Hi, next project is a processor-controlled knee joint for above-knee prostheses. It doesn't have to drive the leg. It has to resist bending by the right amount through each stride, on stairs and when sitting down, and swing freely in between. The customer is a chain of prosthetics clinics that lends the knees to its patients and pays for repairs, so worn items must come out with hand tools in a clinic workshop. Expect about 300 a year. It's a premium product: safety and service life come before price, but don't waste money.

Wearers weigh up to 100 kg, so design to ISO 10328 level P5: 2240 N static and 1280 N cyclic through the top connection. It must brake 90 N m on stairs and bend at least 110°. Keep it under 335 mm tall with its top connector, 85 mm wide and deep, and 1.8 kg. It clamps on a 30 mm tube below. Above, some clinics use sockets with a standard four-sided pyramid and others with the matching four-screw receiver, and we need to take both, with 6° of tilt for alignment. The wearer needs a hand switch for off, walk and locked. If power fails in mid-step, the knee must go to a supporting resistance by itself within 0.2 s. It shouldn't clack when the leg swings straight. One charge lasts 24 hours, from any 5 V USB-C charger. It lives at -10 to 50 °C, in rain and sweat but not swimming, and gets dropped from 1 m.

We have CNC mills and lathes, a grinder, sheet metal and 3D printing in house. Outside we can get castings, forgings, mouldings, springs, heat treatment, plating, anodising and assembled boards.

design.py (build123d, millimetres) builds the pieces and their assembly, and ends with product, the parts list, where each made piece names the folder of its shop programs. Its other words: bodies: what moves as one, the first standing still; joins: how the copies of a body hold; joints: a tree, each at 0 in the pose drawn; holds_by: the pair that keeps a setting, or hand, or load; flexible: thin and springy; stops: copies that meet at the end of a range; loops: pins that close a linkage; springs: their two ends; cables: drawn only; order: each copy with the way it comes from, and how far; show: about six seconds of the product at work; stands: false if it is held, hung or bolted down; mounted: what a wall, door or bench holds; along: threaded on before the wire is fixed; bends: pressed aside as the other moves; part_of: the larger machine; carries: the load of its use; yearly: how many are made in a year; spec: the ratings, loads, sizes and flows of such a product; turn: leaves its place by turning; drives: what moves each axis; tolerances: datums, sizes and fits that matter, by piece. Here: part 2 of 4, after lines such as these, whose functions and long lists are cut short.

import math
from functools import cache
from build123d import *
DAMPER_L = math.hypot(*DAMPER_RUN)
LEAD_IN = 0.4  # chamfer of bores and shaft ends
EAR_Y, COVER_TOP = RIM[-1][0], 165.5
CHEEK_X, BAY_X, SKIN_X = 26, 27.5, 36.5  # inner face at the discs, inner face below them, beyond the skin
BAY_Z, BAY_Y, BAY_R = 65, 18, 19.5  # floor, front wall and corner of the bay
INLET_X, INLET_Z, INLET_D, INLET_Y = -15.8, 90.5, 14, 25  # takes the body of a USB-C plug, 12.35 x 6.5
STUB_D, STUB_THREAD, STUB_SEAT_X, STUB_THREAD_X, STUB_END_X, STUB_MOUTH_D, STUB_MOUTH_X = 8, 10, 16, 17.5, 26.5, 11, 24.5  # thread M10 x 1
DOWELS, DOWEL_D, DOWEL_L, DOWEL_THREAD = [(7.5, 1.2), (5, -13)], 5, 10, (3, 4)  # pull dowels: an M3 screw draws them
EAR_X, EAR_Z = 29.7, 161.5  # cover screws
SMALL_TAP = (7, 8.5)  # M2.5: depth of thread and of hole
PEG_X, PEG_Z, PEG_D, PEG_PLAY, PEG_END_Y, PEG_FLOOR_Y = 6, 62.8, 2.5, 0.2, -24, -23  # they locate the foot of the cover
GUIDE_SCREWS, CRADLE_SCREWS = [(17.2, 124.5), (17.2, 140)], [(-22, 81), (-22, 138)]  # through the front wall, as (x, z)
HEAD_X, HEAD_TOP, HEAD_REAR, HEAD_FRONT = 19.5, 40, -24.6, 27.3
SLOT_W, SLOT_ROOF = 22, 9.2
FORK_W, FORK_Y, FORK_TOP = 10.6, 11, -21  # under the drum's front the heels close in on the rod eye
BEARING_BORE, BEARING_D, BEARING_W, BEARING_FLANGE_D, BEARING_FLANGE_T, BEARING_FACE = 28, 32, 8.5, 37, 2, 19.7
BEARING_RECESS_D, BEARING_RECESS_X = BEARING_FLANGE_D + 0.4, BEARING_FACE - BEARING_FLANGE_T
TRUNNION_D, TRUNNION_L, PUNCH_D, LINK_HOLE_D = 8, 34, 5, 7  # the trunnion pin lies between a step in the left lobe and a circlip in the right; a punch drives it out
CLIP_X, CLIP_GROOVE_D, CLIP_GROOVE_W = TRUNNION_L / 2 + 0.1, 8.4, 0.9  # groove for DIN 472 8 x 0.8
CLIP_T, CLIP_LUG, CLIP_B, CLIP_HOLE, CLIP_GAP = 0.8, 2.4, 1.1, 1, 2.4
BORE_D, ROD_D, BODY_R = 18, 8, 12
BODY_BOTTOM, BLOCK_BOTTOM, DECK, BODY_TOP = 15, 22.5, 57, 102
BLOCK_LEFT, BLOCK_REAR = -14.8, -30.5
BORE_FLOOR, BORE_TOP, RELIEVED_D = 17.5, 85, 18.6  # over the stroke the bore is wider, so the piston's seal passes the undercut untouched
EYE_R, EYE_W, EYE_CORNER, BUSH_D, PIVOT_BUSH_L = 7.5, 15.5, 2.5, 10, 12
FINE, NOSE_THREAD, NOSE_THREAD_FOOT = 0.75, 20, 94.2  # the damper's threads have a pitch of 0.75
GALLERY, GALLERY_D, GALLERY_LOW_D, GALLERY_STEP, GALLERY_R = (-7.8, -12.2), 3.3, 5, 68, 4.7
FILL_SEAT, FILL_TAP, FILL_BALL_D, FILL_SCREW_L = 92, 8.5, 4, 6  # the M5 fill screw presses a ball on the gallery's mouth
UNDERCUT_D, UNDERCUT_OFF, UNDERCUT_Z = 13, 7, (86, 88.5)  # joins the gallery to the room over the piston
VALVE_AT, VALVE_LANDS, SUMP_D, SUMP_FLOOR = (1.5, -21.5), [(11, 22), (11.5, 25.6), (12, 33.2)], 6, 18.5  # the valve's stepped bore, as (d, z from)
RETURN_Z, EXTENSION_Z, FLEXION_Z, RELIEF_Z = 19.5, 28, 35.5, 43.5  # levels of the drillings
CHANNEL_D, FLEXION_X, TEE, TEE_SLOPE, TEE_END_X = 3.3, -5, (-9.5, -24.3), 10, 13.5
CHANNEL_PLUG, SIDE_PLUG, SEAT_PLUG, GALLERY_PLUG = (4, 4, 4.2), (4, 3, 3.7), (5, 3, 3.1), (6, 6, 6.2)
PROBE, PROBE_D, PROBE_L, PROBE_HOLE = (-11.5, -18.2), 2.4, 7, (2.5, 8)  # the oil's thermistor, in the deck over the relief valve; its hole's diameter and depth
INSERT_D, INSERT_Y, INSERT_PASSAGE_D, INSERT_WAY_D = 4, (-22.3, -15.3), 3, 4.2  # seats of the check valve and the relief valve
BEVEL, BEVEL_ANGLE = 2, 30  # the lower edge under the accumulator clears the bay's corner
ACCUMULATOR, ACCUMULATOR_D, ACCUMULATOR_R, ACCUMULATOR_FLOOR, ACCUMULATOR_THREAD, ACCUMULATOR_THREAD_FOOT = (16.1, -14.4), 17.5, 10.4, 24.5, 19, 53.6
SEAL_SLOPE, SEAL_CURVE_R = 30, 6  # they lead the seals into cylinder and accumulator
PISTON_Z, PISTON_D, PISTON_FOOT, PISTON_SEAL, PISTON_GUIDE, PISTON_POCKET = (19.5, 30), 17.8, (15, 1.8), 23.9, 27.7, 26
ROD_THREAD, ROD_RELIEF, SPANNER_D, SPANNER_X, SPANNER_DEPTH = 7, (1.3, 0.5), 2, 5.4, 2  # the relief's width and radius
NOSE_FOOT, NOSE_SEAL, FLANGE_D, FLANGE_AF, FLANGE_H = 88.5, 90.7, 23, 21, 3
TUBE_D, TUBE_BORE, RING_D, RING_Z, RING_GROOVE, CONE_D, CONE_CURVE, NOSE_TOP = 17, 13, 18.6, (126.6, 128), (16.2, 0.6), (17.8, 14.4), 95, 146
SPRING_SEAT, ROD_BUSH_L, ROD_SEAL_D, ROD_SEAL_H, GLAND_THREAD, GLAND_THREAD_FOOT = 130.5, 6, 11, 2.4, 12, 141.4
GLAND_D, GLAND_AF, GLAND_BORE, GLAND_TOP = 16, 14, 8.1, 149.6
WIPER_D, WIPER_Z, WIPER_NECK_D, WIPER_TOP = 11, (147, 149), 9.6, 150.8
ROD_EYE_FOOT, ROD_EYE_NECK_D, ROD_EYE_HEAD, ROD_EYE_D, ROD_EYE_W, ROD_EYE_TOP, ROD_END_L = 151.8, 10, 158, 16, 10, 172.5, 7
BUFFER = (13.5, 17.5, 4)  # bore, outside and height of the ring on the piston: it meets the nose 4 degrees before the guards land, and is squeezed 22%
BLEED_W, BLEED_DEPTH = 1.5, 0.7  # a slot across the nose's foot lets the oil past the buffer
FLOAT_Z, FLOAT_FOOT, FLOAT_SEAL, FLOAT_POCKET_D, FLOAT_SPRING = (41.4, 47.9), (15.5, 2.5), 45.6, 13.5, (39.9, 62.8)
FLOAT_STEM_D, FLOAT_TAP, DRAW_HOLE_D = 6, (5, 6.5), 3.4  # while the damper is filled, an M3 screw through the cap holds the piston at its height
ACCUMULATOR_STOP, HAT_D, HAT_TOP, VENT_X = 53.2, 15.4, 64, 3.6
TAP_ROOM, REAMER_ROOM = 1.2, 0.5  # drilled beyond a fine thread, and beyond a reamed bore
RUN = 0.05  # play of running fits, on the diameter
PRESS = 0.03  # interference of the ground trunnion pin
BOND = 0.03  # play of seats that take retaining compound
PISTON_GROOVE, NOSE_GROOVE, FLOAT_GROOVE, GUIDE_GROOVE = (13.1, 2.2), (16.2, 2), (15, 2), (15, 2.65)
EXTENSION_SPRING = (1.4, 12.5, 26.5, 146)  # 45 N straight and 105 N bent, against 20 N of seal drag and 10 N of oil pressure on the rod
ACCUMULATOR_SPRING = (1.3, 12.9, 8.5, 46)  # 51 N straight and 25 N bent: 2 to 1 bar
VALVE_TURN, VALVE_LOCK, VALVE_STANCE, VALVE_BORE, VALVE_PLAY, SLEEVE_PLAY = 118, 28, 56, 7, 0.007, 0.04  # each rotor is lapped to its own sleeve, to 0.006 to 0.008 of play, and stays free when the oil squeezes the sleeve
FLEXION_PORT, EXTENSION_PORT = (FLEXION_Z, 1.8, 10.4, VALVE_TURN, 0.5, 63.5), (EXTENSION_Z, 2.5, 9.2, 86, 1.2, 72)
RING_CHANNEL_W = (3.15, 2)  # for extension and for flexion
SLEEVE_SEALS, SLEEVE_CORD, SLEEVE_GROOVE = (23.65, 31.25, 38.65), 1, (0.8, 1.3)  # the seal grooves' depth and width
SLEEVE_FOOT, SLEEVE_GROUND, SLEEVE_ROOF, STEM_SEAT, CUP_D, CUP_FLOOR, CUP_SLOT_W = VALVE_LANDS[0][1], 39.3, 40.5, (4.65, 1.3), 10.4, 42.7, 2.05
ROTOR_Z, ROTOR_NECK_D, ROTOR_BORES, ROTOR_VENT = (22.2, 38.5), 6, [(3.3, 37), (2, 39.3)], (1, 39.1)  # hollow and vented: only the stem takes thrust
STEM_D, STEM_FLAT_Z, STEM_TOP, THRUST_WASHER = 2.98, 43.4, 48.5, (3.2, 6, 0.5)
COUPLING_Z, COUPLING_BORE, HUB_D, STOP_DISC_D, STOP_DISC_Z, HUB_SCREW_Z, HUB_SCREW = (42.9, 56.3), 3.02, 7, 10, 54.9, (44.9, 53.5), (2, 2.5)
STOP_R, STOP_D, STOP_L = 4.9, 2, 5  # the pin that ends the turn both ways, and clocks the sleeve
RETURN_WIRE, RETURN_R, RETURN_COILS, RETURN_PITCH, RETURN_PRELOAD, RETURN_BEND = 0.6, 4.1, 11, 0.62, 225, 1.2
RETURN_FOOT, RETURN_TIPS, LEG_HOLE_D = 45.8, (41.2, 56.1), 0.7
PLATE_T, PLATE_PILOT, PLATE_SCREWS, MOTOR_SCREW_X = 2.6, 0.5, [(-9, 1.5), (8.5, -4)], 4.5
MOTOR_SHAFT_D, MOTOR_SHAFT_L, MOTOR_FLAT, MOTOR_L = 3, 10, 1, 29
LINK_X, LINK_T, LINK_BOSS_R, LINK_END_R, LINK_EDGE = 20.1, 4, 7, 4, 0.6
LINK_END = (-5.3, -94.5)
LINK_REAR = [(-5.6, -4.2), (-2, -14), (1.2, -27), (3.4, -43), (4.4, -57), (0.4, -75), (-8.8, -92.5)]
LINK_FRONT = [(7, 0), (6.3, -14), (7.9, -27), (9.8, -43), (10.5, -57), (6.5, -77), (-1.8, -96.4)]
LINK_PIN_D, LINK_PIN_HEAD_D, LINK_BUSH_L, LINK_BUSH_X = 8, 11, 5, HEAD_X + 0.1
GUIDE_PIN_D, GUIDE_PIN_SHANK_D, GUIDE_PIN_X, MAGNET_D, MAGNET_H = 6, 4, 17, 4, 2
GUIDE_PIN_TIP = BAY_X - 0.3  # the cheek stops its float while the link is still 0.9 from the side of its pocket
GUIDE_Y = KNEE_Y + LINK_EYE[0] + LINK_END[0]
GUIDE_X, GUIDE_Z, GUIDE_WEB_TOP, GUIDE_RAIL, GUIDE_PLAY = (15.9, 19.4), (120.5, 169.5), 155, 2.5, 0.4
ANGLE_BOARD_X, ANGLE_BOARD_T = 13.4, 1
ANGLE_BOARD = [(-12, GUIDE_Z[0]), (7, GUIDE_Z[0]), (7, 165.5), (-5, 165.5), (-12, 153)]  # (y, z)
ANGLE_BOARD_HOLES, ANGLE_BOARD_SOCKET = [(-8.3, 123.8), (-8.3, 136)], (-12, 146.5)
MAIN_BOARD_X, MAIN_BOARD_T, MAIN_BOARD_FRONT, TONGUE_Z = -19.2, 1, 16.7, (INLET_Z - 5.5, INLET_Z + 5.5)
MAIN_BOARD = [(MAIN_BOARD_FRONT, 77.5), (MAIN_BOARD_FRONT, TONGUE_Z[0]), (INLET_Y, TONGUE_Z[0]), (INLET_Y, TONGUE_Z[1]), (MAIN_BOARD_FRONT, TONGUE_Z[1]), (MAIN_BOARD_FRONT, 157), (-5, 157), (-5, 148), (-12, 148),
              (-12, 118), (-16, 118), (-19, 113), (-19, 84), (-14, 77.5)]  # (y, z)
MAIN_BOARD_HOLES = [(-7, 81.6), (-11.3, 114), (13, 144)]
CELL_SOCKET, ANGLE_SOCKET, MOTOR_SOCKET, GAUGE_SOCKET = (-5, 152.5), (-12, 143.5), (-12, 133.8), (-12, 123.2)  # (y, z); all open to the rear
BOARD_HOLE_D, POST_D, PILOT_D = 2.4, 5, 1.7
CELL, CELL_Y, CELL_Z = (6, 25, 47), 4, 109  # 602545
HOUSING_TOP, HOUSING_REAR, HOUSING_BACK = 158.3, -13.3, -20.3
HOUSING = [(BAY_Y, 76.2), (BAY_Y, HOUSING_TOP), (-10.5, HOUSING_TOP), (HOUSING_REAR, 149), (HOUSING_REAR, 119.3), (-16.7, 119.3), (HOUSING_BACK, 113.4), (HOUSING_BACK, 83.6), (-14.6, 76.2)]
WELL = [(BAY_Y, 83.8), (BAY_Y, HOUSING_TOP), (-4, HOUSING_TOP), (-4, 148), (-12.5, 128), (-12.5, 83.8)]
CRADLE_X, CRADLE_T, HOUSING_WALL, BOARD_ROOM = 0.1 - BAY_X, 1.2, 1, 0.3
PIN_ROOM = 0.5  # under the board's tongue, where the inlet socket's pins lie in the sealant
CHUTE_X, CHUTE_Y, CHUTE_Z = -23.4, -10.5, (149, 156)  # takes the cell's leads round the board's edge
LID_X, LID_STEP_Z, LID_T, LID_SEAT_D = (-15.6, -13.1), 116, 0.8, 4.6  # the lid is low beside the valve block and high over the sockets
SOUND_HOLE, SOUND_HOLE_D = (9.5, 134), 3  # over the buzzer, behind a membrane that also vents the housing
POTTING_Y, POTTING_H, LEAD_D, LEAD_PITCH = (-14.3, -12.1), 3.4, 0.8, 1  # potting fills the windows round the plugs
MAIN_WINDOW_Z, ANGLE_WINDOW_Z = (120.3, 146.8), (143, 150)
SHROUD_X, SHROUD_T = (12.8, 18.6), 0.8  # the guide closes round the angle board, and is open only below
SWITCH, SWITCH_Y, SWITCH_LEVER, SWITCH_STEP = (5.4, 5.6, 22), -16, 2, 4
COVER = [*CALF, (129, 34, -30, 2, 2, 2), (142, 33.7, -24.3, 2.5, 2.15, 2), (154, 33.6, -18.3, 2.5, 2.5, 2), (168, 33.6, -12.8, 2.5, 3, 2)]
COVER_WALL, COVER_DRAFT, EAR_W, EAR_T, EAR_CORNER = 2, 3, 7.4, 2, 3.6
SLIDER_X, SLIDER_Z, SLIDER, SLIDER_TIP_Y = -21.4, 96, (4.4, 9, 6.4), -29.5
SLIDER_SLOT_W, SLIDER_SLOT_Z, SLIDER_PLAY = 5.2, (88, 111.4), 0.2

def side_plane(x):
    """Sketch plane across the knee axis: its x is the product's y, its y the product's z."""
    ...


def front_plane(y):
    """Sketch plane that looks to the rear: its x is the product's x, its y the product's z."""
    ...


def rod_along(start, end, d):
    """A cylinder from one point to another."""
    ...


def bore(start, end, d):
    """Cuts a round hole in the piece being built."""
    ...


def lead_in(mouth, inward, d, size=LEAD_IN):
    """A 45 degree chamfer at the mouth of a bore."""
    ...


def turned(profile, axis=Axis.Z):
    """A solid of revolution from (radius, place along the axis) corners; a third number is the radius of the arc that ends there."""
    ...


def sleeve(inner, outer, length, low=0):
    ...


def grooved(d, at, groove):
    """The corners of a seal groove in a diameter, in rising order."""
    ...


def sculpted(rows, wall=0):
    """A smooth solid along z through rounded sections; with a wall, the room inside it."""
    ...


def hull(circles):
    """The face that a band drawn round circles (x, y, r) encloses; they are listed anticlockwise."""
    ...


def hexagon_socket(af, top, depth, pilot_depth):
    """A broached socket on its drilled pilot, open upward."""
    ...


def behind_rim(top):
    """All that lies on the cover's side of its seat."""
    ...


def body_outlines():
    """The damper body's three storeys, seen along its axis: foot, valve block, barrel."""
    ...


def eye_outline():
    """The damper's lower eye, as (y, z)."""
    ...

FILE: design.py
def lower_eye():
    with BuildPart() as eye:
        with BuildSketch(Plane.YZ):
            add(eye_outline())
        extrude(amount=EYE_W, both=True)
        with BuildSketch(Plane.XY.offset(-EYE_R - 1)):
            RectangleRounded(EYE_W, 2 * EYE_R, EYE_CORNER)
        extrude(amount=BODY_BOTTOM + EYE_R + 1, mode=Mode.INTERSECT)
    return eye.part


CYLINDER_STEP, ACCUMULATOR_STEP = NOSE_THREAD_FOOT - TAP_ROOM, ACCUMULATOR_THREAD_FOOT - TAP_ROOM
UNDERCUT_AT = tuple(Vector(GALLERY).normalized() * UNDERCUT_OFF)[:2]
CYLINDER_LEAD_INS = [(BORE_D, RELIEVED_D, BORE_TOP + 0.5), (RELIEVED_D, NOSE_THREAD - FINE, CYLINDER_STEP)]  # from d, to d, at z
STEP_POINT = 118  # the gallery's step is left by the drill's point
VALVE_SLOPE = 20  # leads each of the sleeve's O-rings into its land, to ISO 3601-2
VALVE_LEAD_INS = [(small, large, z) for (small, _), (large, z) in zip(VALVE_LANDS, [*VALVE_LANDS[1:], (VALVE_LANDS[2][0] + 0.8, DECK)])]  # from d, to d, at z
TEE_WAY = Vector(math.cos(math.radians(TEE_SLOPE)), math.sin(math.radians(TEE_SLOPE)))
# Drillings, from their plugged mouth to their end
CHANNELS = {
    "flexion": ((FLEXION_X, BLOCK_REAR, FLEXION_Z), (FLEXION_X, GALLERY[1], FLEXION_Z)),  # from the gallery to the valve's upper ports
    "return": ((VALVE_AT[0], BLOCK_REAR, RETURN_Z), (VALVE_AT[0], 1 - BORE_D / 2, RETURN_Z)),  # from the hollow rotor to the room under the piston
    "relief": ((*TEE, DECK), (*TEE, EXTENSION_Z)),  # from the relief valve to the accumulator's side
    # from the check valve past the valve's lower ports to the accumulator
    "extension": [tuple(Vector(*TEE, EXTENSION_Z) + TEE_WAY * ((x - TEE[0]) / TEE_WAY.X)) for x in (BLOCK_LEFT - 0.5, TEE_END_X)],
}


def along_channel(name):
    """The mouth of a drilling; z points out of it."""
    mouth, end = CHANNELS[name]
    return Plane(mouth, z_dir=Vector(mouth) - Vector(end)).location


# The mouths that each size of plug closes
MOUTHS = {
    CHANNEL_PLUG: [along_channel(name) for name in ("flexion", "return", "relief")],
    SIDE_PLUG: [along_channel("extension")],
    SEAT_PLUG: [Pos(TEE[0], BLOCK_REAR, z) * Rot(90, 0, 0) for z in (EXTENSION_Z, RELIEF_Z)],
    GALLERY_PLUG: [Pos(*GALLERY, BODY_BOTTOM) * Rot(0, 180, 0)],
}
FILL_BALL_Z = FILL_SEAT + math.sqrt(FILL_BALL_D**2 - GALLERY_D**2) / 2


def funnel(small, large, top, slope):
    """A cone that leads down from one diameter to another, at a slope from the axis."""
    return turned([(0, top), (large / 2, top), (small / 2, top - (large - small) / 2 / math.tan(math.radians(slope))), (0, top - (large - small) / 2 / math.tan(math.radians(slope)))])


def accumulator_lead_in():
    r, core = ACCUMULATOR_D / 2, (ACCUMULATOR_THREAD - FINE) / 2
    low = ACCUMULATOR_STEP - math.sqrt(SEAL_CURVE_R**2 - (SEAL_CURVE_R - core + r) ** 2)
    return turned([(0, low), (r, low), (core, ACCUMULATOR_STEP, -SEAL_CURVE_R), (0, ACCUMULATOR_STEP)])


def make_damper_body():
    """Flexion drives oil down the gallery and through the valve's upper ports under the piston, or at 280 bar through the relief valve.
    Extension drives it through the lower ports to the accumulator, and on through the check valve to the gallery."""
    with BuildPart() as body:
        storeys = (BODY_BOTTOM, BLOCK_BOTTOM, DECK, BODY_TOP)
        for outline, low, high in zip(body_outlines(), storeys, storeys[1:]):
            with BuildSketch(Plane.XY.offset(low)):
                add(outline)
            extrude(amount=high - low, dir=(0, 0, 1))
        with BuildSketch(Plane.XZ):
            flank, high = ACCUMULATOR[0] + ACCUMULATOR_R, BEVEL / math.tan(math.radians(BEVEL_ANGLE))
            Polygon((flank - BEVEL, BLOCK_BOTTOM), (flank, BLOCK_BOTTOM), (flank, BLOCK_BOTTOM + high), align=None)
        extrude(amount=30, both=True, mode=Mode.SUBTRACT)
        add(lower_eye())
        bore((-EYE_W, 0, 0), (EYE_W, 0, 0), BUSH_D)
        lead_in((-EYE_W / 2, 0, 0), (1, 0, 0), BUSH_D, 0.6)
        # cylinder and accumulator, each with the thread of its cap
        bore((0, 0, BORE_FLOOR), (0, 0, BODY_TOP), BORE_D)
        for small, large, z in CYLINDER_LEAD_INS:
            bore((0, 0, z), (0, 0, BODY_TOP), large)
            add(funnel(small, large, z, SEAL_SLOPE), mode=Mode.SUBTRACT)
        bore((0, 0, NOSE_THREAD_FOOT), (0, 0, BODY_TOP), NOSE_THREAD)
        for z, d in ((ACCUMULATOR_FLOOR, ACCUMULATOR_D - 0.25), (ACCUMULATOR_FLOOR + REAMER_ROOM, ACCUMULATOR_D), (ACCUMULATOR_STEP, ACCUMULATOR_THREAD - FINE), (ACCUMULATOR_THREAD_FOOT, ACCUMULATOR_THREAD)):
            bore((*ACCUMULATOR, z), (*ACCUMULATOR, DECK), d)
        add(Pos(*ACCUMULATOR) * accumulator_lead_in(), mode=Mode.SUBTRACT)
        # gallery: the fill screw on top of it lies over the piston's room, where air would gather
        bore((*UNDERCUT_AT, UNDERCUT_Z[0]), (*UNDERCUT_AT, UNDERCUT_Z[1]), UNDERCUT_D)
        for start, end, d in ((BODY_BOTTOM, BODY_TOP, GALLERY_D), (BODY_BOTTOM, GALLERY_STEP, GALLERY_LOW_D), (FILL_SEAT, BODY_TOP, 4.2), (BODY_TOP - FILL_TAP, BODY_TOP, 5)):
            bore((*GALLERY, start), (*GALLERY, end), d)
        add(Pos(*GALLERY) * Rot(0, 180, 0) * funnel(GALLERY_D, GALLERY_LOW_D, -GALLERY_STEP, STEP_POINT / 2), mode=Mode.SUBTRACT)
        # rotary valve: each O-ring enters its own step, past no port
        for small, large, z in VALVE_LEAD_INS:
            bore((*VALVE_AT, z), (*VALVE_AT, DECK + 1), large)
            add(Pos(*VALVE_AT) * funnel(small, large, z, VALVE_SLOPE), mode=Mode.SUBTRACT)
        for z, d in ((SUMP_FLOOR, SUMP_D), (SLEEVE_FOOT, VALVE_LANDS[0][0] - 0.15), (SLEEVE_FOOT + REAMER_ROOM, VALVE_LANDS[0][0])):
            bore((*VALVE_AT, z), (*VALVE_AT, DECK), d)
        for x, y in PLATE_SCREWS:
            at = VALVE_AT[0] + x, VALVE_AT[1] + y
            bore((*at, DECK - SMALL_TAP[0]), (*at, DECK), 2.5)
            bore((*at, DECK - SMALL_TAP[1]), (*at, DECK), 2.05)
        bore((*PROBE, DECK - PROBE_HOLE[1]), (*PROBE, DECK), PROBE_HOLE[0])
        for mouth, end in CHANNELS.values():
            bore(mouth, end, CHANNEL_D)
        for z in (EXTENSION_Z, RELIEF_Z):
            for y, d in ((GALLERY[1], INSERT_PASSAGE_D), (INSERT_Y[1], INSERT_D), (TEE[1] + 1, INSERT_WAY_D)):
                bore((TEE[0], BLOCK_REAR, z), (TEE[0], y, z), d)
        for (d, _, depth), mouths in MOUTHS.items():
            for mouth in mouths:
                bore(mouth.position, (mouth * Pos(0, 0, -depth)).position, d)
    return body.part


SPIGOT_D, THREAD_RELIEF, THREAD_DEPTH = RELIEVED_D - RUN, 1.3, 0.55
ROD_SEAL_Z = SPRING_SEAT + ROD_BUSH_L
GLAND_FOOT = ROD_SEAL_Z + ROD_SEAL_H + 0.1


def fine_thread(d, foot, shoulder):
    """The corners of a thread from the end of its lead chamfer to its relief, in rising order."""
    return [(d / 2, foot + THREAD_DEPTH), (d / 2, shoulder - THREAD_RELIEF), (d / 2 - THREAD_DEPTH, shoulder - THREAD_RELIEF), (d / 2 - THREAD_DEPTH, shoulder)]


NOSE_SPIGOT = [(SPIGOT_D / 2 - LEAD_IN, NOSE_FOOT), (SPIGOT_D / 2, NOSE_FOOT + LEAD_IN), *grooved(SPIGOT_D, NOSE_SEAL, NOSE_GROOVE), (SPIGOT_D / 2, NOSE_THREAD_FOOT + FINE - 0.2),
               *fine_thread(NOSE_THREAD, NOSE_THREAD_FOOT + FINE, BODY_TOP), (FLANGE_D / 2, BODY_TOP)]
RING_LINES = [(RING_Z[0] - RING_GROOVE[1], RING_Z[0]), (RING_Z[1], RING_Z[1] + RING_GROOVE[1])]
NOSE_OUTSIDE = [*NOSE_SPIGOT, (FLANGE_D / 2, BODY_TOP + FLANGE_H), (TUBE_D / 2, BODY_TOP + FLANGE_H), (TUBE_D / 2, RING_LINES[0][0]), *[(RING_GROOVE[0] / 2, z) for z in RING_LINES[0]],
                *[(RING_D / 2, z) for z in RING_Z], *[(RING_GROOVE[0] / 2, z) for z in RING_LINES[1]], (CONE_D[0] / 2, RING_LINES[1][1]), (CONE_D[1] / 2, NOSE_TOP, -CONE_CURVE)]
# The gland's pilot, the seal and the bush have their seats from one end, in one set-up
NOSE_SEATS = [((GLAND_THREAD - FINE) / 2, GLAND_THREAD_FOOT), ((GLAND_THREAD - FINE) / 2, GLAND_THREAD_FOOT - TAP_ROOM), (ROD_SEAL_D / 2, GLAND_THREAD_FOOT - TAP_ROOM - 0.3), (ROD_SEAL_D / 2, ROD_SEAL_Z),
              (BUSH_D / 2 + 0.15, ROD_SEAL_Z), (BUSH_D / 2, ROD_SEAL_Z - LEAD_IN), (BUSH_D / 2, SPRING_SEAT)]
NOSE_INSIDE = [(GLAND_THREAD / 2, NOSE_TOP), (GLAND_THREAD / 2, GLAND_THREAD_FOOT), *NOSE_SEATS, (TUBE_BORE / 2, SPRING_SEAT), (TUBE_BORE / 2, NOSE_FOOT + LEAD_IN), (TUBE_BORE / 2 + LEAD_IN, NOSE_FOOT)]


def flats(af, low, high, count, turn=0):
    """What a mill takes off for spanner flats."""
    return [Rot(0, 0, turn + 360 * k / count) * Solid.make_box(10, 30, high - low, Plane((af / 2, -15, low))) for k in range(count)]


def make_cylinder_nose():
    with BuildPart() as nose:
        add(turned(NOSE_OUTSIDE + NOSE_INSIDE))
        add(flats(FLANGE_AF, BODY_TOP, BODY_TOP + FLANGE_H, 2), mode=Mode.SUBTRACT)
        block((-BODY_R, BODY_R), (-BLEED_W / 2, BLEED_W / 2), (NOSE_FOOT, NOSE_FOOT + BLEED_DEPTH), Mode.SUBTRACT)
    return nose.part


PILOT_R = (ROD_SEAL_D - 0.04) / 2
GLAND_OUTSIDE = [(PILOT_R - 0.2, GLAND_FOOT), (PILOT_R, GLAND_FOOT + 0.2), (PILOT_R, GLAND_THREAD_FOOT + FINE), *fine_thread(GLAND_THREAD, GLAND_THREAD_FOOT + FINE, NOSE_TOP),
                 (GLAND_D / 2 - 0.6, NOSE_TOP), (GLAND_D / 2, NOSE_TOP + 0.6), (GLAND_D / 2, GLAND_TOP - 0.6), (GLAND_D / 2 - 0.6, GLAND_TOP)]
GLAND_INSIDE = [(WIPER_NECK_D / 2, GLAND_TOP), (WIPER_NECK_D / 2, WIPER_Z[1]), (WIPER_D / 2, WIPER_Z[1]), (WIPER_D / 2, WIPER_Z[0]), (GLAND_BORE / 2, WIPER_Z[0]), (GLAND_BORE / 2, GLAND_FOOT)]


def make_gland_nut():
    with BuildPart() as nut:
        add(turned(GLAND_OUTSIDE + GLAND_INSIDE))
        add(flats(GLAND_AF, NOSE_TOP, GLAND_TOP, 6, 30), mode=Mode.SUBTRACT)
    return nut.part


ROD_RUN_D = ROD_D - 0.03


def threaded_end(tip, shoulder):
    """A rod end with its lead chamfer and rounded thread relief, from the tip to the shoulder."""
    way, r, (wide, deep) = math.copysign(1, shoulder - tip), ROD_THREAD / 2, ROD_RELIEF
    return [(0, tip), (r - THREAD_DEPTH, tip), (r, tip + way * THREAD_DEPTH), (r, shoulder - way * wide), (r - deep, shoulder - way * (wide - deep), way * deep), (r - deep, shoulder - way * deep),
            (r, shoulder, way * deep), (ROD_RUN_D / 2 - 0.15, shoulder), (ROD_RUN_D / 2, shoulder + way * 0.6)]


ROD_ENDS = [(PISTON_Z[0], PISTON_POCKET), (ROD_EYE_FOOT + ROD_END_L, ROD_EYE_FOOT)]  # tip, shoulder


def make_piston_rod():
    middle = (PISTON_POCKET + ROD_EYE_FOOT) / 2
    with BuildPart() as rod:
        for end in ROD_ENDS:
            add(turned([*threaded_end(*end), (ROD_RUN_D / 2, middle), (0, middle)]))
    return rod.part


def skirt(d, low, high, *grooves):
    """A piston's outside in rising order; grooves: (z, groove)."""
    return [(d / 2 - LEAD_IN, low), (d / 2, low + LEAD_IN), *[p for at, groove in grooves for p in grooved(d, at, groove)], (d / 2, high - LEAD_IN), (d / 2 - LEAD_IN, high)]


PISTON_GROOVES = [(PISTON_SEAL, PISTON_GROOVE), (PISTON_GUIDE, GUIDE_GROOVE)]
PISTON_OUTSIDE = [(PISTON_FOOT[0] / 2, PISTON_Z[0]), (PISTON_FOOT[0] / 2, PISTON_Z[0] + PISTON_FOOT[1]), *skirt(PISTON_D, PISTON_Z[0] + PISTON_FOOT[1], PISTON_Z[1], *PISTON_GROOVES)]


def make_piston():
    """It rides on its guide ring, and its narrow foot leaves the return drilling open."""
    with BuildPart() as piston:
        add(turned([(ROD_THREAD / 2, PISTON_Z[0]), *PISTON_OUTSIDE, (ROD_THREAD / 2, PISTON_Z[1])]))
        bore((0, 0, PISTON_POCKET), (0, 0, PISTON_Z[1]), TUBE_BORE)
        for x in (SPANNER_X, -SPANNER_X):  # for a pin spanner
            bore((x, 0, PISTON_Z[0]), (x, 0, PISTON_Z[0] + SPANNER_DEPTH), SPANNER_D)
    return piston.part


ROD_EYE_OUTSIDE = [(ROD_EYE_NECK_D / 2 - LEAD_IN, ROD_EYE_FOOT), (ROD_EYE_NECK_D / 2, ROD_EYE_FOOT + LEAD_IN), (ROD_EYE_NECK_D / 2, ROD_EYE_HEAD - 1), (ROD_EYE_D / 2, ROD_EYE_HEAD + 2),
                   (ROD_EYE_D / 2, ROD_EYE_TOP - 3), (ROD_EYE_D / 2 - 3, ROD_EYE_TOP)]


def make_rod_eye():
    with BuildPart() as eye:
        add(turned([(0, ROD_EYE_FOOT), *ROD_EYE_OUTSIDE, (0, ROD_EYE_TOP)]))
        add(flats(ROD_EYE_W, ROD_EYE_HEAD - 1, ROD_EYE_TOP, 2), mode=Mode.SUBTRACT)
        bore((0, 0, ROD_EYE_FOOT), (0, 0, DAMPER_L), ROD_THREAD)
        bore((-ROD_EYE_W, 0, DAMPER_L), (ROD_EYE_W, 0, DAMPER_L), BUSH_D)
        lead_in((ROD_EYE_W / 2, 0, DAMPER_L), (-1, 0, 0), BUSH_D, 0.3)
    return eye.part


FLOAT_BOTTOM = FLOAT_Z[0] - FLOAT_FOOT[1]
FLOAT_OUTSIDE = [(FLOAT_FOOT[0] / 2, FLOAT_BOTTOM), (FLOAT_FOOT[0] / 2, FLOAT_Z[0]), *skirt(ACCUMULATOR_D - 2 * RUN, *FLOAT_Z, (FLOAT_SEAL, FLOAT_GROOVE))]


def make_accumulator_piston():
    with BuildPart() as piston:
        add(turned([(0, FLOAT_BOTTOM), *FLOAT_OUTSIDE, (0, FLOAT_Z[1])]))
        add(sleeve(FLOAT_STEM_D, FLOAT_POCKET_D, FLOAT_Z[1] - FLOAT_SPRING[0], FLOAT_SPRING[0]), mode=Mode.SUBTRACT)
        for depth, d in zip(FLOAT_TAP, (3, 2.5)):
            bore((0, 0, FLOAT_Z[1] - depth), (0, 0, FLOAT_Z[1]), d)
    return piston.part


CAP_ROOT_R = ACCUMULATOR_THREAD / 2 - THREAD_DEPTH
ACCUMULATOR_CAP_OUTSIDE = [(CAP_ROOT_R, ACCUMULATOR_STOP), (CAP_ROOT_R, ACCUMULATOR_THREAD_FOOT + 0.1), (ACCUMULATOR_THREAD / 2, ACCUMULATOR_THREAD_FOOT + 0.1 + THREAD_DEPTH),
                           (ACCUMULATOR_THREAD / 2, DECK), (HAT_D / 2, DECK), (HAT_D / 2, HAT_TOP - 0.6), (HAT_D / 2 - 0.6, HAT_TOP)]

def make_accumulator_cap():
    """Seats the spring; the holes for its pin spanner and for the drawing screw are the vents, under a membrane."""
    with BuildPart() as cap:
        add(turned([(0, ACCUMULATOR_STOP), *ACCUMULATOR_CAP_OUTSIDE, (0, HAT_TOP)]))
        bore((0, 0, ACCUMULATOR_STOP), (0, 0, FLOAT_SPRING[1]), FLOAT_POCKET_D)
        for x, d in ((VENT_X, SPANNER_D), (0, DRAW_HOLE_D), (-VENT_X, SPANNER_D)):
            bore((x, 0, FLOAT_SPRING[1]), (x, 0, HAT_TOP), d)
    return cap.part


SLEEVE_D = [d - SLEEVE_PLAY for d, _ in VALVE_LANDS]
SLEEVE_STEPS = [z + 0.8 for _, z in VALVE_LANDS[1:]]
SLEEVE_GROOVES = [(d, z, (bore_d - 2 * SLEEVE_GROOVE[0], SLEEVE_GROOVE[1])) for d, (bore_d, _), z in zip(SLEEVE_D, VALVE_LANDS, SLEEVE_SEALS)]
RING_CHANNELS = [(d, z, (root, w)) for d, (z, _, root, *_), w in zip(SLEEVE_D[1:], (EXTENSION_PORT, FLEXION_PORT), RING_CHANNEL_W)]
SLEEVE_OUTSIDE = [(SLEEVE_D[0] / 2 - REAMER_ROOM, SLEEVE_FOOT), (SLEEVE_D[0] / 2, SLEEVE_FOOT + REAMER_ROOM),
                  *[p for z, small, large in zip(SLEEVE_STEPS, SLEEVE_D, SLEEVE_D[1:]) for p in ((small / 2, z - 0.5), (large / 2, z - 0.25))], (SLEEVE_D[2] / 2, DECK)]
SLEEVE_BORES = [(VALVE_BORE - 0.1, SLEEVE_ROOF), (STEM_SEAT[0], SLEEVE_ROOF + STEM_SEAT[1]), (STEM_D + 0.12, CUP_FLOOR)]  # from below, as (d, z to)
LEGS = [(RETURN_R, -RETURN_BEND), (RETURN_R, RETURN_BEND)]  # of the return spring: in the sleeve, in the coupling
CUP_SLOT_FOOT = HUB_SCREW_Z[0] - CUP_SLOT_W / 2


def cup_slot():
    """Takes the stop pin, and lets the key in to the coupling's screws; as (x, z)."""
    with BuildSketch() as outline:
        with Locations((0, DECK)):
            SlotOverall(2 * (DECK - CUP_SLOT_FOOT), CUP_SLOT_W, rotation=90)
    return outline.sketch


def make_valve_sleeve():
    with BuildPart() as liner:
        add(turned([(0, SLEEVE_FOOT), *SLEEVE_OUTSIDE, (0, DECK)]))
        for d, z, (root, w) in SLEEVE_GROOVES + RING_CHANNELS:
            add(sleeve(root, d + 1, w, z - w / 2), mode=Mode.SUBTRACT)
        for d, z in [(VALVE_BORE, SLEEVE_GROUND), *SLEEVE_BORES]:
            bore((0, 0, SLEEVE_FOOT), (0, 0, z), d)
        lead_in((0, 0, SLEEVE_FOOT), (0, 0, 1), VALVE_BORE, 0.3)
        bore((0, 0, CUP_FLOOR), (0, 0, DECK), CUP_D)
        bore((*LEGS[0], RETURN_TIPS[0] - 0.2), (*LEGS[0], CUP_FLOOR), LEG_HOLE_D)
        for z, d, *_ in (FLEXION_PORT, EXTENSION_PORT):
            bore((-CUP_D, 0, z), (CUP_D, 0, z), d)
        with BuildSketch(Plane.XZ):
            add(cup_slot())
        extrude(amount=CUP_D, mode=Mode.SUBTRACT)
    return liner.part


ROTOR_D, ROTOR_SHOULDER = VALVE_BORE - VALVE_PLAY, SLEEVE_ROOF - THRUST_WASHER[2]
ROTOR_OUTSIDE = [(ROTOR_D / 2 - 0.3, ROTOR_Z[0]), (ROTOR_D / 2, ROTOR_Z[0] + 0.3), (ROTOR_D / 2, ROTOR_Z[1]), (ROTOR_NECK_D / 2, ROTOR_Z[1]), (ROTOR_NECK_D / 2, ROTOR_SHOULDER),
                 (STEM_D / 2, ROTOR_SHOULDER), (STEM_D / 2, STEM_TOP - 0.5), (STEM_D / 2 - 0.3, STEM_TOP)]


def metering_groove(port):
    """The root of a groove that runs out to nothing at both ends: how far its centre lies behind the rotor's axis, its radius, and its lower side."""
    z, d, _, _, depth, span = port
    r, root = VALVE_BORE / 2, VALVE_BORE / 2 - depth
    behind = (r**2 - root**2) / (2 * (root - r * math.cos(math.radians(span))))
    return behind, root + behind, z - (depth if port == FLEXION_PORT else d) / 2


def make_valve_rotor():
    """The flexion grooves are narrow vees, the extension grooves as wide as their ports."""
    with BuildPart() as rotor:
        add(turned([(0, ROTOR_Z[0]), *ROTOR_OUTSIDE, (0, STEM_TOP)]))
        for d, z in ROTOR_BORES:
            bore((0, 0, ROTOR_Z[0]), (0, 0, z), d)
        bore((-ROTOR_D, 0, ROTOR_VENT[1]), (ROTOR_D, 0, ROTOR_VENT[1]), ROTOR_VENT[0])
        for port in (FLEXION_PORT, EXTENSION_PORT):
            (z, d, _, turn, *_), (behind, r, low) = port, metering_groove(port)
            section = [(r, low), (r + d, low), (r + d, low + d)] + [(r, low + d)] * (port == EXTENSION_PORT)
            for side in (0, 180):
                add(Rot(0, 0, side - turn) * Pos(-behind, 0) * turned(section), mode=Mode.SUBTRACT)
            add(Rot(0, 0, -turn) * rod_along((-ROTOR_D, 0, z), (ROTOR_D, 0, z), d), mode=Mode.SUBTRACT)
        add(flats(2 * MOTOR_FLAT, STEM_FLAT_Z, STEM_TOP, 1, -90), mode=Mode.SUBTRACT)
    return rotor.part


COUPLING_OUTSIDE = [(HUB_D / 2 - 0.3, COUPLING_Z[0]), (HUB_D / 2, COUPLING_Z[0] + 0.3), (HUB_D / 2, STOP_DISC_Z), (STOP_DISC_D / 2, STOP_DISC_Z), (STOP_DISC_D / 2, COUPLING_Z[1])]


def stop_notch():
    """The stop pin's way in the coupling's disc."""
    with BuildSketch() as outline:
        SlotArc(Edge.make_circle(STOP_R, start_angle=270 - VALVE_TURN, end_angle=270), STOP_D)
    return outline.sketch


def make_valve_coupling():
    with BuildPart() as coupling:
        add(turned([(0, COUPLING_Z[0]), *COUPLING_OUTSIDE, (0, COUPLING_Z[1])]))
        bore((0, 0, COUPLING_Z[0]), (0, 0, COUPLING_Z[1]), COUPLING_BORE)
        with BuildSketch(Plane.XY.offset(STOP_DISC_Z)):
            add(stop_notch())
        extrude(amount=COUPLING_Z[1] - STOP_DISC_Z, dir=(0, 0, 1), mode=Mode.SUBTRACT)
        bore((*LEGS[1], STOP_DISC_Z), (*LEGS[1], COUPLING_Z[1]), LEG_HOLE_D)
        for z in HUB_SCREW_Z:
            bore((0, 0, z), (0, -HUB_D / 2, z), HUB_SCREW[0])
    return coupling.part


RETURN_TOP = RETURN_FOOT + RETURN_COILS * RETURN_PITCH


def make_return_spring():
    with BuildPart() as spring:
        for (x, y), z, tip in zip(LEGS, (RETURN_FOOT, RETURN_TOP), RETURN_TIPS):
            with BuildLine() as leg:
                bend = TangentArc((x, 0, z), (x, y, z + y), tangent=(0, y, 0))
                Line(bend @ 1, (x, y, tip))
            with BuildSketch(Plane((x, 0, z), z_dir=(0, y, 0))):
                Circle(RETURN_WIRE / 2 - 0.01)
            sweep(path=leg.line)
        add(sleeve(2 * RETURN_R - RETURN_WIRE, 2 * RETURN_R + RETURN_WIRE, RETURN_TOP - RETURN_FOOT + RETURN_WIRE, RETURN_FOOT - RETURN_WIRE / 2))
    return spring.part


def plate_outline():
    left, right = PLATE_SCREWS
    return hull([(0, 0, SLEEVE_D[2] / 2), (*left, 2.7), (0, -STOP_R, 3), (*right, 2.7)])


MOTOR_BOSS_D, MOTOR_SCREW_HEAD_D, PLATE_PILOT_D = 4, 3.2, CUP_D - RUN


def make_motor_plate():
    """Holds the sleeve down, and its pilot centres the motor on it."""
    with BuildPart() as plate:
        extrude(plate_outline(), PLATE_T, dir=(0, 0, 1))
        add(rod_along((0, 0, 0), (0, 0, -PLATE_PILOT), PLATE_PILOT_D))
        for at, d in (((0, 0), MOTOR_BOSS_D + 0.05), ((0, -STOP_R), STOP_D + BOND), *[(at, 2.7) for at in PLATE_SCREWS]):
            bore((*at, -PLATE_PILOT), (*at, PLATE_T), d)
        for x in (MOTOR_SCREW_X, -MOTOR_SCREW_X):
            bore((x, 0, 0), (x, 0, PLATE_T), 1.8)
            bore((x, 0, -PLATE_PILOT), (x, 0, 0), MOTOR_SCREW_HEAD_D)
            add(Solid.make_cone(MOTOR_SCREW_HEAD_D / 2, 0.6, MOTOR_SCREW_HEAD_D / 2 - 0.6, Plane((x, 0, 0))), mode=Mode.SUBTRACT)
    return plate.part


STUB_RUN_D, STUB_SOCKET = STUB_D - 0.03, (5, 4.5, 5.5)  # across flats, depth, depth of the pilot
STUB_OUTSIDE = [(STUB_RUN_D / 2 - 0.5, 1), (STUB_RUN_D / 2, 1.5), (STUB_RUN_D / 2, STUB_SEAT_X), (STUB_THREAD / 2 - 0.65, STUB_SEAT_X), (STUB_THREAD / 2 - 0.65, STUB_SEAT_X + 1.7),
                (STUB_THREAD / 2, STUB_SEAT_X + 2.35), (STUB_THREAD / 2, STUB_END_X - 0.6), (STUB_THREAD / 2 - 0.6, STUB_END_X)]


def make_stub_axle():
    with BuildPart() as stub:
        add(turned([(0, 1), *STUB_OUTSIDE, (0, STUB_END_X)]))
        add(hexagon_socket(STUB_SOCKET[0], STUB_END_X, *STUB_SOCKET[1:]), mode=Mode.SUBTRACT)
    return stub.part


def link_outline():
    with BuildSketch() as outline:
        with BuildLine():
            boss = ThreePointArc(LINK_FRONT[0], (0, LINK_BOSS_R), LINK_REAR[0])
            end = ThreePointArc(LINK_REAR[-1], (LINK_END[0], LINK_END[1] - LINK_END_R), LINK_FRONT[-1])
            Spline(*LINK_REAR, tangents=[boss % 1, end % 0])
            Spline(*LINK_FRONT[::-1], tangents=[end % 1, boss % 0])
        make_face()
    return outline.sketch


def make_curved_link():
    """Lies flat: x is the product's y, y its z."""
    with BuildPart() as link:
        extrude(link_outline(), LINK_T, dir=(0, 0, 1))
        chamfer(link.edges().group_by(Axis.Z)[0], LINK_EDGE)
        for at, d in (((0, 0), BUSH_D), (LINK_END, GUIDE_PIN_SHANK_D)):
            bore((*at, 0), (*at, LINK_T), d)
            lead_in((*at, 0), (0, 0, 1), d, 0.3)
    return link.part


LINK_PIN_HEAD_X = LINK_BUSH_X + LINK_BUSH_L + 0.1
LINK_PIN_OUTSIDE = [((LINK_HOLE_D - BOND) / 2 - LEAD_IN, SLOT_W / 2 + 0.5), ((LINK_HOLE_D - BOND) / 2, SLOT_W / 2 + 1.5), ((LINK_HOLE_D - BOND) / 2, HEAD_X), ((LINK_PIN_D - 0.03) / 2, HEAD_X),
                    ((LINK_PIN_D - 0.03) / 2, LINK_PIN_HEAD_X), (LINK_PIN_HEAD_D / 2, LINK_PIN_HEAD_X), (LINK_PIN_HEAD_D / 2, LINK_PIN_HEAD_X + 0.8)]
GUIDE_PIN_OUTSIDE = [((GUIDE_PIN_SHANK_D - BOND) / 2 - 0.6, GUIDE_PIN_TIP), ((GUIDE_PIN_SHANK_D - BOND) / 2, GUIDE_PIN_TIP - 0.6), ((GUIDE_PIN_SHANK_D - BOND) / 2, LINK_X),
                     (GUIDE_PIN_D / 2, LINK_X), (GUIDE_PIN_D / 2, GUIDE_PIN_X)]


TRUNNION_RUN_D, TRUNNION_SEAT_D = TRUNNION_D - 0.03, TRUNNION_D + PRESS
TRUNNION_OUTSIDE = [(TRUNNION_RUN_D / 2 - 0.5, -TRUNNION_L / 2), (TRUNNION_RUN_D / 2, 0.8 - TRUNNION_L / 2), (TRUNNION_RUN_D / 2, FORK_W / 2 + 0.5), (TRUNNION_SEAT_D / 2, FORK_W / 2 + 1.5),
                    (TRUNNION_SEAT_D / 2, TRUNNION_L / 2 - 0.2), (TRUNNION_SEAT_D / 2 - 0.2, TRUNNION_L / 2)]


def make_trunnion_pin():
    """Slides through the rod eye to its stop in the left lobe, and is pressed into the right lobe, where the circlip keeps it."""
    with BuildPart() as pin:
        add(turned([(0, -TRUNNION_L / 2), *TRUNNION_OUTSIDE, (0, TRUNNION_L / 2)]))
    return pin.part


def make_link_pin():
    with BuildPart() as pin:
        add(turned([(0, LINK_PIN_OUTSIDE[0][1]), *LINK_PIN_OUTSIDE, (0, LINK_PIN_OUTSIDE[-1][1])]))
    return pin.part


def make_guide_pin():
    with BuildPart() as pin:
        add(turned([(0, GUIDE_PIN_TIP), *GUIDE_PIN_OUTSIDE, (0, GUIDE_PIN_X)]))
        bore((0, 0, GUIDE_PIN_X), (0, 0, GUIDE_PIN_X + MAGNET_H), MAGNET_D + 0.05)
    return pin.part


def block(x, y, z, mode=Mode.ADD):
    """A box between two values on each axis."""
    low = [min(span) for span in (x, y, z)]
    add(Solid.make_box(*[max(span) - min(span) for span in (x, y, z)], Plane(tuple(low))), mode=mode)


def slab(outline, x, grow=0):
    """A (y, z) outline, grown or shrunk all round, between two values of x."""
    with BuildPart() as solid:
        with BuildSketch(side_plane(x[0])):
            Polygon(*outline, align=None)
            if grow:
                offset(amount=grow, kind=Kind.INTERSECTION)
        extrude(amount=x[1] - x[0], dir=(1, 0, 0))
    return solid.part


BOARD_TOP, ANGLE_BOARD_TOP = MAIN_BOARD_X + MAIN_BOARD_T, ANGLE_BOARD_X + ANGLE_BOARD_T


def make_link_guide():
    """A channel for the link's pin, with a shroud for the angle board on its back."""
    half, back = (GUIDE_PIN_D + GUIDE_PLAY) / 2, ANGLE_BOARD_TOP
    with BuildPart() as guide:
        add(slab(ANGLE_BOARD, SHROUD_X, BOARD_ROOM + SHROUD_T))
        add(slab(ANGLE_BOARD, (SHROUD_X[0], SHROUD_X[1] - SHROUD_T), BOARD_ROOM), mode=Mode.SUBTRACT)
        split(bisect_by=Plane.XY.offset(GUIDE_Z[0]))
        block((back, back + POTTING_H), POTTING_Y, ANGLE_WINDOW_Z, Mode.SUBTRACT)
        block(GUIDE_X, (GUIDE_Y - half - GUIDE_RAIL, GUIDE_Y + half + GUIDE_RAIL), GUIDE_Z)
        block(GUIDE_X, (GUIDE_Y, BAY_Y), (GUIDE_Z[0], GUIDE_WEB_TOP))
        block((back, GUIDE_X[1]), (ANGLE_BOARD[1][0] - 0.8, BAY_Y), (GUIDE_Z[0], GUIDE_WEB_TOP))
        for y, z in ANGLE_BOARD_HOLES:
            add(rod_along((back, y, z), (back + 6.2, y, z), POST_D))
            block(GUIDE_X, (y, GUIDE_Y - half), (z - POST_D / 2, z + POST_D / 2))
        block((GUIDE_PIN_X - 0.2, GUIDE_X[1]), (GUIDE_Y - half, GUIDE_Y + half), GUIDE_Z, Mode.SUBTRACT)
        for x, z in GUIDE_SCREWS:
            bore((x, BAY_Y, z), (x, BAY_Y - 8.5, z), PILOT_D)
        for at in ANGLE_BOARD_HOLES:
            bore((back, *at), (back + 6.2, *at), PILOT_D)
    return guide.part


def lever_gate(play, mode):
    """The switch's lever goes in through a gate in the deck's edge, which a tongue of the lid closes."""
    half = SWITCH_LEVER / 2 + play
    block((MAIN_BOARD_X - HOUSING_WALL, MAIN_BOARD_X), (HOUSING_BACK, HOUSING_BACK + HOUSING_WALL + 2 * play), (SLIDER_Z - half, SLIDER_Z + half), mode)


def make_cradle():
    """A well for the cell against the left cheek, with a deck that the main board and the lid lie on. The sealed switch stands in a window of the deck."""
    floor, deck, high = CRADLE_X + CRADLE_T, (MAIN_BOARD_X - HOUSING_WALL, MAIN_BOARD_X), CELL_Z + CELL[2] / 2 + 0.5
    with BuildPart() as cradle:
        add(slab(WELL, (CRADLE_X, MAIN_BOARD_X)))
        add(slab(HOUSING, deck))
        block((CHUTE_X, MAIN_BOARD_X), (CHUTE_Y, 0), CHUTE_Z)
        add(slab(WELL, (floor, MAIN_BOARD_X), -CRADLE_T), mode=Mode.SUBTRACT)
        block((CHUTE_X + HOUSING_WALL, MAIN_BOARD_X), (CHUTE_Y + HOUSING_WALL, 0), (CHUTE_Z[0] + HOUSING_WALL, CHUTE_Z[1] - HOUSING_WALL), Mode.SUBTRACT)
        with Locations((MAIN_BOARD_X - SWITCH[0] / 2, SWITCH_Y, SLIDER_Z + SWITCH_STEP)):
            Box(SWITCH[0], SWITCH[1] + 2 * BOARD_ROOM, SWITCH[2] + 2 * BOARD_ROOM, mode=Mode.SUBTRACT)
        lever_gate(BOARD_ROOM, Mode.SUBTRACT)
        block((MAIN_BOARD_X - PIN_ROOM, MAIN_BOARD_X), (BAY_Y - CRADLE_T, BAY_Y), TONGUE_Z, Mode.SUBTRACT)
        block((floor, MAIN_BOARD_X - 1.5), (-9.4, 0), (high, high + CRADLE_T))
        for x, z in CRADLE_SCREWS:
            block((floor, MAIN_BOARD_X), (BAY_Y - 9, BAY_Y), (z - 3, z + 3))
            bore((x, BAY_Y, z), (x, BAY_Y - 8, z), PILOT_D)
        for at in MAIN_BOARD_HOLES:
            add(rod_along((floor, *at), (MAIN_BOARD_X, *at), POST_D))
            bore((MAIN_BOARD_X - 6, *at), (MAIN_BOARD_X, *at), PILOT_D)
    return cradle.part


def lid_form(wall=0, roof=0):
    """The lid as a solid; with wall and roof, the room under it."""
    with BuildPart() as form:
        add(slab(HOUSING, (MAIN_BOARD_X, LID_X[1] - roof), -wall))
        block((LID_X[0] - roof, 0), (-SKIN_X, SKIN_X), (BAY_Z, LID_STEP_Z + wall), Mode.SUBTRACT)
        block((MAIN_BOARD_X, 0), (MAIN_BOARD_FRONT + BOARD_ROOM - wall, INLET_Y), (TONGUE_Z[0] - BOARD_ROOM - wall, TONGUE_Z[1] + BOARD_ROOM + wall), Mode.SUBTRACT)
        for at in MAIN_BOARD_HOLES if wall else []:
            bore((MAIN_BOARD_X, *at), (0, *at), LID_SEAT_D + 2 * roof)
    return form.part


def make_cradle_lid():
    """Closes the cradle on a bead of sealant; the board's screws lie in its three dimples. The lamps shine through it."""
    with BuildPart() as lid:
        add(lid_form())
        add(lid_form(HOUSING_WALL, LID_T), mode=Mode.SUBTRACT)
        add(slab(MAIN_BOARD, (MAIN_BOARD_X, BOARD_TOP), BOARD_ROOM), mode=Mode.SUBTRACT)
        block((BOARD_TOP, BOARD_TOP + POTTING_H), POTTING_Y, MAIN_WINDOW_Z, Mode.SUBTRACT)
        lever_gate(0, Mode.ADD)
        bore((BOARD_TOP, *SOUND_HOLE), (0, *SOUND_HOLE), SOUND_HOLE_D)
        for at in MAIN_BOARD_HOLES:
            bore((BOARD_TOP, *at), (0, *at), BOARD_HOLE_D + 0.2)
            bore((BOARD_TOP + LID_T, *at), (0, *at), LID_SEAT_D)
    return lid.part


def row(count):
    """Where leads lie side by side, from their socket's middle."""
    return [(k - (count - 1) / 2) * LEAD_PITCH for k in range(count)]


def plug_potting(x, window, *sockets):
    """Potting in a window over a board's face, round the leads of sockets that are given as (place, leads)."""
    with BuildPart() as potting:
        block((x, x + POTTING_H), POTTING_Y, window)
        for (_, z), count in sockets:
            for shift in row(count):
                bore(*[(x + POTTING_H / 2, y, z + shift) for y in POTTING_Y], LEAD_D)
    return potting.part


def make_main_plug_potting():
    return plug_potting(BOARD_TOP, MAIN_WINDOW_Z, (GAUGE_SOCKET, 4), (MOTOR_SOCKET, 4), (ANGLE_SOCKET, 3))


def make_angle_plug_potting():
    return plug_potting(ANGLE_BOARD_TOP, ANGLE_WINDOW_Z, (ANGLE_BOARD_SOCKET, 3))


def bare_board(outline, holes, thickness):
    """Lies flat: x is the product's y, y its z."""
    with BuildPart() as board:
        with BuildSketch():
            Polygon(*outline, align=None)
            with Locations(*holes):
                Circle(BOARD_HOLE_D / 2, mode=Mode.SUBTRACT)
        extrude(amount=thickness, dir=(0, 0, 1))
    return board.part


def make_main_board():
    return bare_board(MAIN_BOARD, MAIN_BOARD_HOLES, MAIN_BOARD_T)


def make_angle_board():
    return bare_board(ANGLE_BOARD, ANGLE_BOARD_HOLES, ANGLE_BOARD_T)


def above_cover():
    """All that lies over the cover's top edge, which slopes for the mould, and beyond the rounded corners of its ears."""
    with BuildPart() as room:
        add(Pos(0, EAR_Y, COVER_TOP - 0.1) * Rot(COVER_DRAFT, 0, 0) * Solid.make_box(200, 200, 60, Plane((-100, -100, 0))))
        with BuildSketch(front_plane(EAR_Y + 1)):
            with Locations((EAR_X - 0.5, COVER_TOP - EAR_CORNER - 0.05)):
                Rectangle(10, 10, align=Align.MIN)
                Circle(EAR_CORNER, mode=Mode.SUBTRACT)
            mirror(about=Plane.YZ)
        extrude(amount=12, dir=(0, -1, 0))
    return room.part


def drafted(centre, size, r, y_from, y_to, taper):
    """A rounded pocket or pad along the mould's pull, at centre (x, z): it has its size at y_from and narrows toward y_to."""
    less = (y_to - y_from) * math.tan(math.radians(taper))
    with BuildPart() as pad:
        for y, gone in ((y_from, 0), (y_to, less)):
            with BuildSketch(front_plane(y)):
                with Locations(centre):
                    RectangleRounded(size[0] - 2 * gone, size[1] - 2 * gone, r - gone)
        loft(ruled=True)
    return pad.part


@cache
def cover_outside():
    """The cover as a solid, with the ears' flats, their screw holes and the slider's slot."""
    with BuildPart() as outside:
        add(sculpted(COVER))
        add(above_cover(), mode=Mode.SUBTRACT)
        add(drafted((SLIDER_X, sum(SLIDER_SLOT_Z) / 2), (SLIDER_SLOT_W + 0.3, SLIDER_SLOT_Z[1] - SLIDER_SLOT_Z[0] + 0.3), 1.5, -33, -15, 1), mode=Mode.SUBTRACT)
        for side in (1, -1):
            flat = (side * (EAR_X + 10 - EAR_W / 2), EAR_Z + 10 - EAR_W / 2)
            add(drafted(flat, (21, 21), 3, EAR_Y - EAR_T - 9, EAR_Y - EAR_T, COVER_DRAFT), mode=Mode.SUBTRACT)
            bore((side * EAR_X, EAR_Y - 5, EAR_Z), (side * EAR_X, EAR_Y + 1, EAR_Z), 2.9)
    return outside.part


@cache
def cover_room():
    """The hollow of the cover, less the pads under its ears."""
    with BuildPart() as room:
        add(sculpted(COVER, COVER_WALL))
        add(above_cover(), mode=Mode.SUBTRACT)
        for side in (1, -1):
            pad = (side * (EAR_X + 8.5 - EAR_W / 2), EAR_Z + 8.5 - EAR_W / 2)
            add(drafted(pad, (21, 21), 4, EAR_Y - 9, EAR_Y + 1, COVER_DRAFT), mode=Mode.SUBTRACT)
    return room.part


def cover_pegs():
    return [rod_along((side * PEG_X, -29.3, PEG_Z), (side * PEG_X, PEG_END_Y, PEG_Z), PEG_D - PEG_PLAY) for side in (1, -1)]


def make_cover():
    with BuildPart() as cover:
        add(cover_outside())
        add(behind_rim(COVER_TOP + 30), mode=Mode.INTERSECT)
        add(cover_room(), mode=Mode.SUBTRACT)
        add(cover_pegs())
    return cover.part


def make_slider():
    """Its tip lies at the origin; the switch's lever enters from +y."""
    with BuildPart() as slider:
        Box(*SLIDER, align=(Align.CENTER, Align.MIN, Align.CENTER))
        fillet(slider.edges().group_by(Axis.Y)[0] + slider.edges().filter_by(Axis.Y), 0.6)
        with Locations((0, SLIDER[1], 0)):
            Box(SWITCH_LEVER + SLIDER_PLAY, 5, SWITCH_LEVER + SLIDER_PLAY, align=(Align.CENTER, Align.MAX, Align.CENTER), mode=Mode.SUBTRACT)
    return slider.part


def make_flexion_buffer():
    inner, outer, height = BUFFER
    with BuildPart() as buffer:
        with BuildSketch():
            Circle(outer / 2)
            Circle(inner / 2, mode=Mode.SUBTRACT)
        extrude(amount=height)
    return buffer.part


def coil(spring, length):
    wire, outer, *_ = spring
    return sleeve(outer - 2 * wire, outer, length)


EXTENSION_SPRING_L, ACCUMULATOR_SPRING_L = SPRING_SEAT - PISTON_POCKET, FLOAT_SPRING[1] - FLOAT_SPRING[0]


def make_extension_spring():
    return coil(EXTENSION_SPRING, EXTENSION_SPRING_L)


def make_accumulator_spring():
    return coil(ACCUMULATOR_SPRING, ACCUMULATOR_SPRING_L)


# Bought parts

def with_socket(profile, af, top, depth):
    with BuildPart() as screw:
        add(turned(profile))
        with BuildSketch(Plane.XY.offset(top)):
            RegularPolygon(af / 2, 6, major_radius=False)
        extrude(amount=-depth, mode=Mode.SUBTRACT)
    return screw.part


def shank(d, length):
    return [(0, -length), (0.4 * d, -length), (d / 2, 0.1 * d - length)]


def make_cap_screw(d, length, head_d, af):
    return with_socket([*shank(d, length), (d / 2, 0), (head_d / 2, 0), (head_d / 2, 0.9 * d), (head_d / 2 - 0.08 * d, d), (0, d)], af, d, 0.55 * d)


def make_clamp_screw():
    """An M6 x 20 cap screw with a knurled head."""
    with BuildPart() as screw:
        add(make_cap_screw(6, 20, 10, 5))
        with BuildSketch(Plane.XY.offset(0.6)):
            with PolarLocations(5, 40):
                Rectangle(0.3, 0.3, rotation=45)
        extrude(amount=6, mode=Mode.SUBTRACT)
    return screw.part


def make_button_screw(d, length, head_d, af):
    return with_socket([*shank(d, length), (d / 2, 0), (head_d / 2, 0), (head_d / 2, 0.08 * d), (0.4 * d, 0.55 * d, -d), (0, 0.55 * d)], af, 0.55 * d, 0.35 * d)


def make_countersunk_screw(d, length, head_d, af):
    return with_socket([*shank(d, length), (d / 2, (d - head_d) / 2), (head_d / 2, 0), (0, 0)], af, 0, 0.4 * d)


def make_set_screw(d, length, af):
    return with_socket([(0, -length), (0.425 * d, -length), (d / 2, 0.075 * d - length), (d / 2, -0.06 * d), (0.44 * d, 0), (0, 0)], af, 0, min(0.39 * length, 0.65 * d))


def make_tapping_screw(length):
    with BuildPart() as screw:
        add(turned([(0, -length), (0.4, -length), (1.1, 1.2 - length), (1.1, 0), (2, 0), (2, 1), (1.4, 1.6), (0, 1.6)]))
        with PolarLocations(0, 2, angular_range=180):
            with Locations((0, 0, 1.6)):
                Box(2, 0.5, 1.8, mode=Mode.SUBTRACT)
    return screw.part


def make_pin(d, length):
    return turned([(0, 0), (d / 2 - 0.17, 0), (d / 2, 0.63), (d / 2, length - 0.3), (d / 2 - 0.3, length, -0.3), (0, length)])


def make_pull_dowel():
    with BuildPart() as dowel:
        add(make_pin(DOWEL_D, DOWEL_L))
        bore((0, 0, DOWEL_L - DOWEL_THREAD[1]), (0, 0, DOWEL_L), DOWEL_THREAD[0])
    return dowel.part


def make_circlip():
    outer = CLIP_GROOVE_D / 2
    reach, across = outer - CLIP_LUG + CLIP_HOLE, CLIP_GAP / 2 + CLIP_HOLE
    turn = math.asin(across / reach)
    with BuildPart() as ring:
        with BuildSketch():
            Circle(outer + CLIP_B)
            with Locations((0, -0.2 * CLIP_B)):
                Circle(outer - 0.8 * CLIP_B, mode=Mode.SUBTRACT)
            with Locations(Rot(0, 0, math.degrees(turn)) * Pos(-CLIP_GAP / 4, -outer)):
                Rectangle(2 * CLIP_HOLE + CLIP_GAP / 2, 2 * CLIP_LUG)
            mirror(about=Plane.YZ)
            Circle(outer, mode=Mode.INTERSECT)
            Rectangle(CLIP_GAP, 2 * outer, align=(Align.CENTER, Align.MAX), mode=Mode.SUBTRACT)
            fillet(vertices(), 0.2 * CLIP_B)
            with Locations(*[(side * across, -reach * math.cos(turn)) for side in (1, -1)]):
                Circle(CLIP_HOLE / 2, mode=Mode.SUBTRACT)
        extrude(amount=CLIP_T)
    return ring.part

def make_knee_bush():
    """Flanged composite bush; it lies where it is fitted, along z."""
    bore_r, r, foot = BEARING_BORE / 2, BEARING_D / 2, BEARING_FACE - BEARING_W
    return turned([(bore_r, foot), (r - 0.3, foot), (r, foot + 0.8), (r, BEARING_RECESS_X), (BEARING_FLANGE_D / 2, BEARING_RECESS_X), (BEARING_FLANGE_D / 2, BEARING_FACE), (bore_r + 1, BEARING_FACE),
                   (bore_r, BEARING_FACE - 1, -1)])
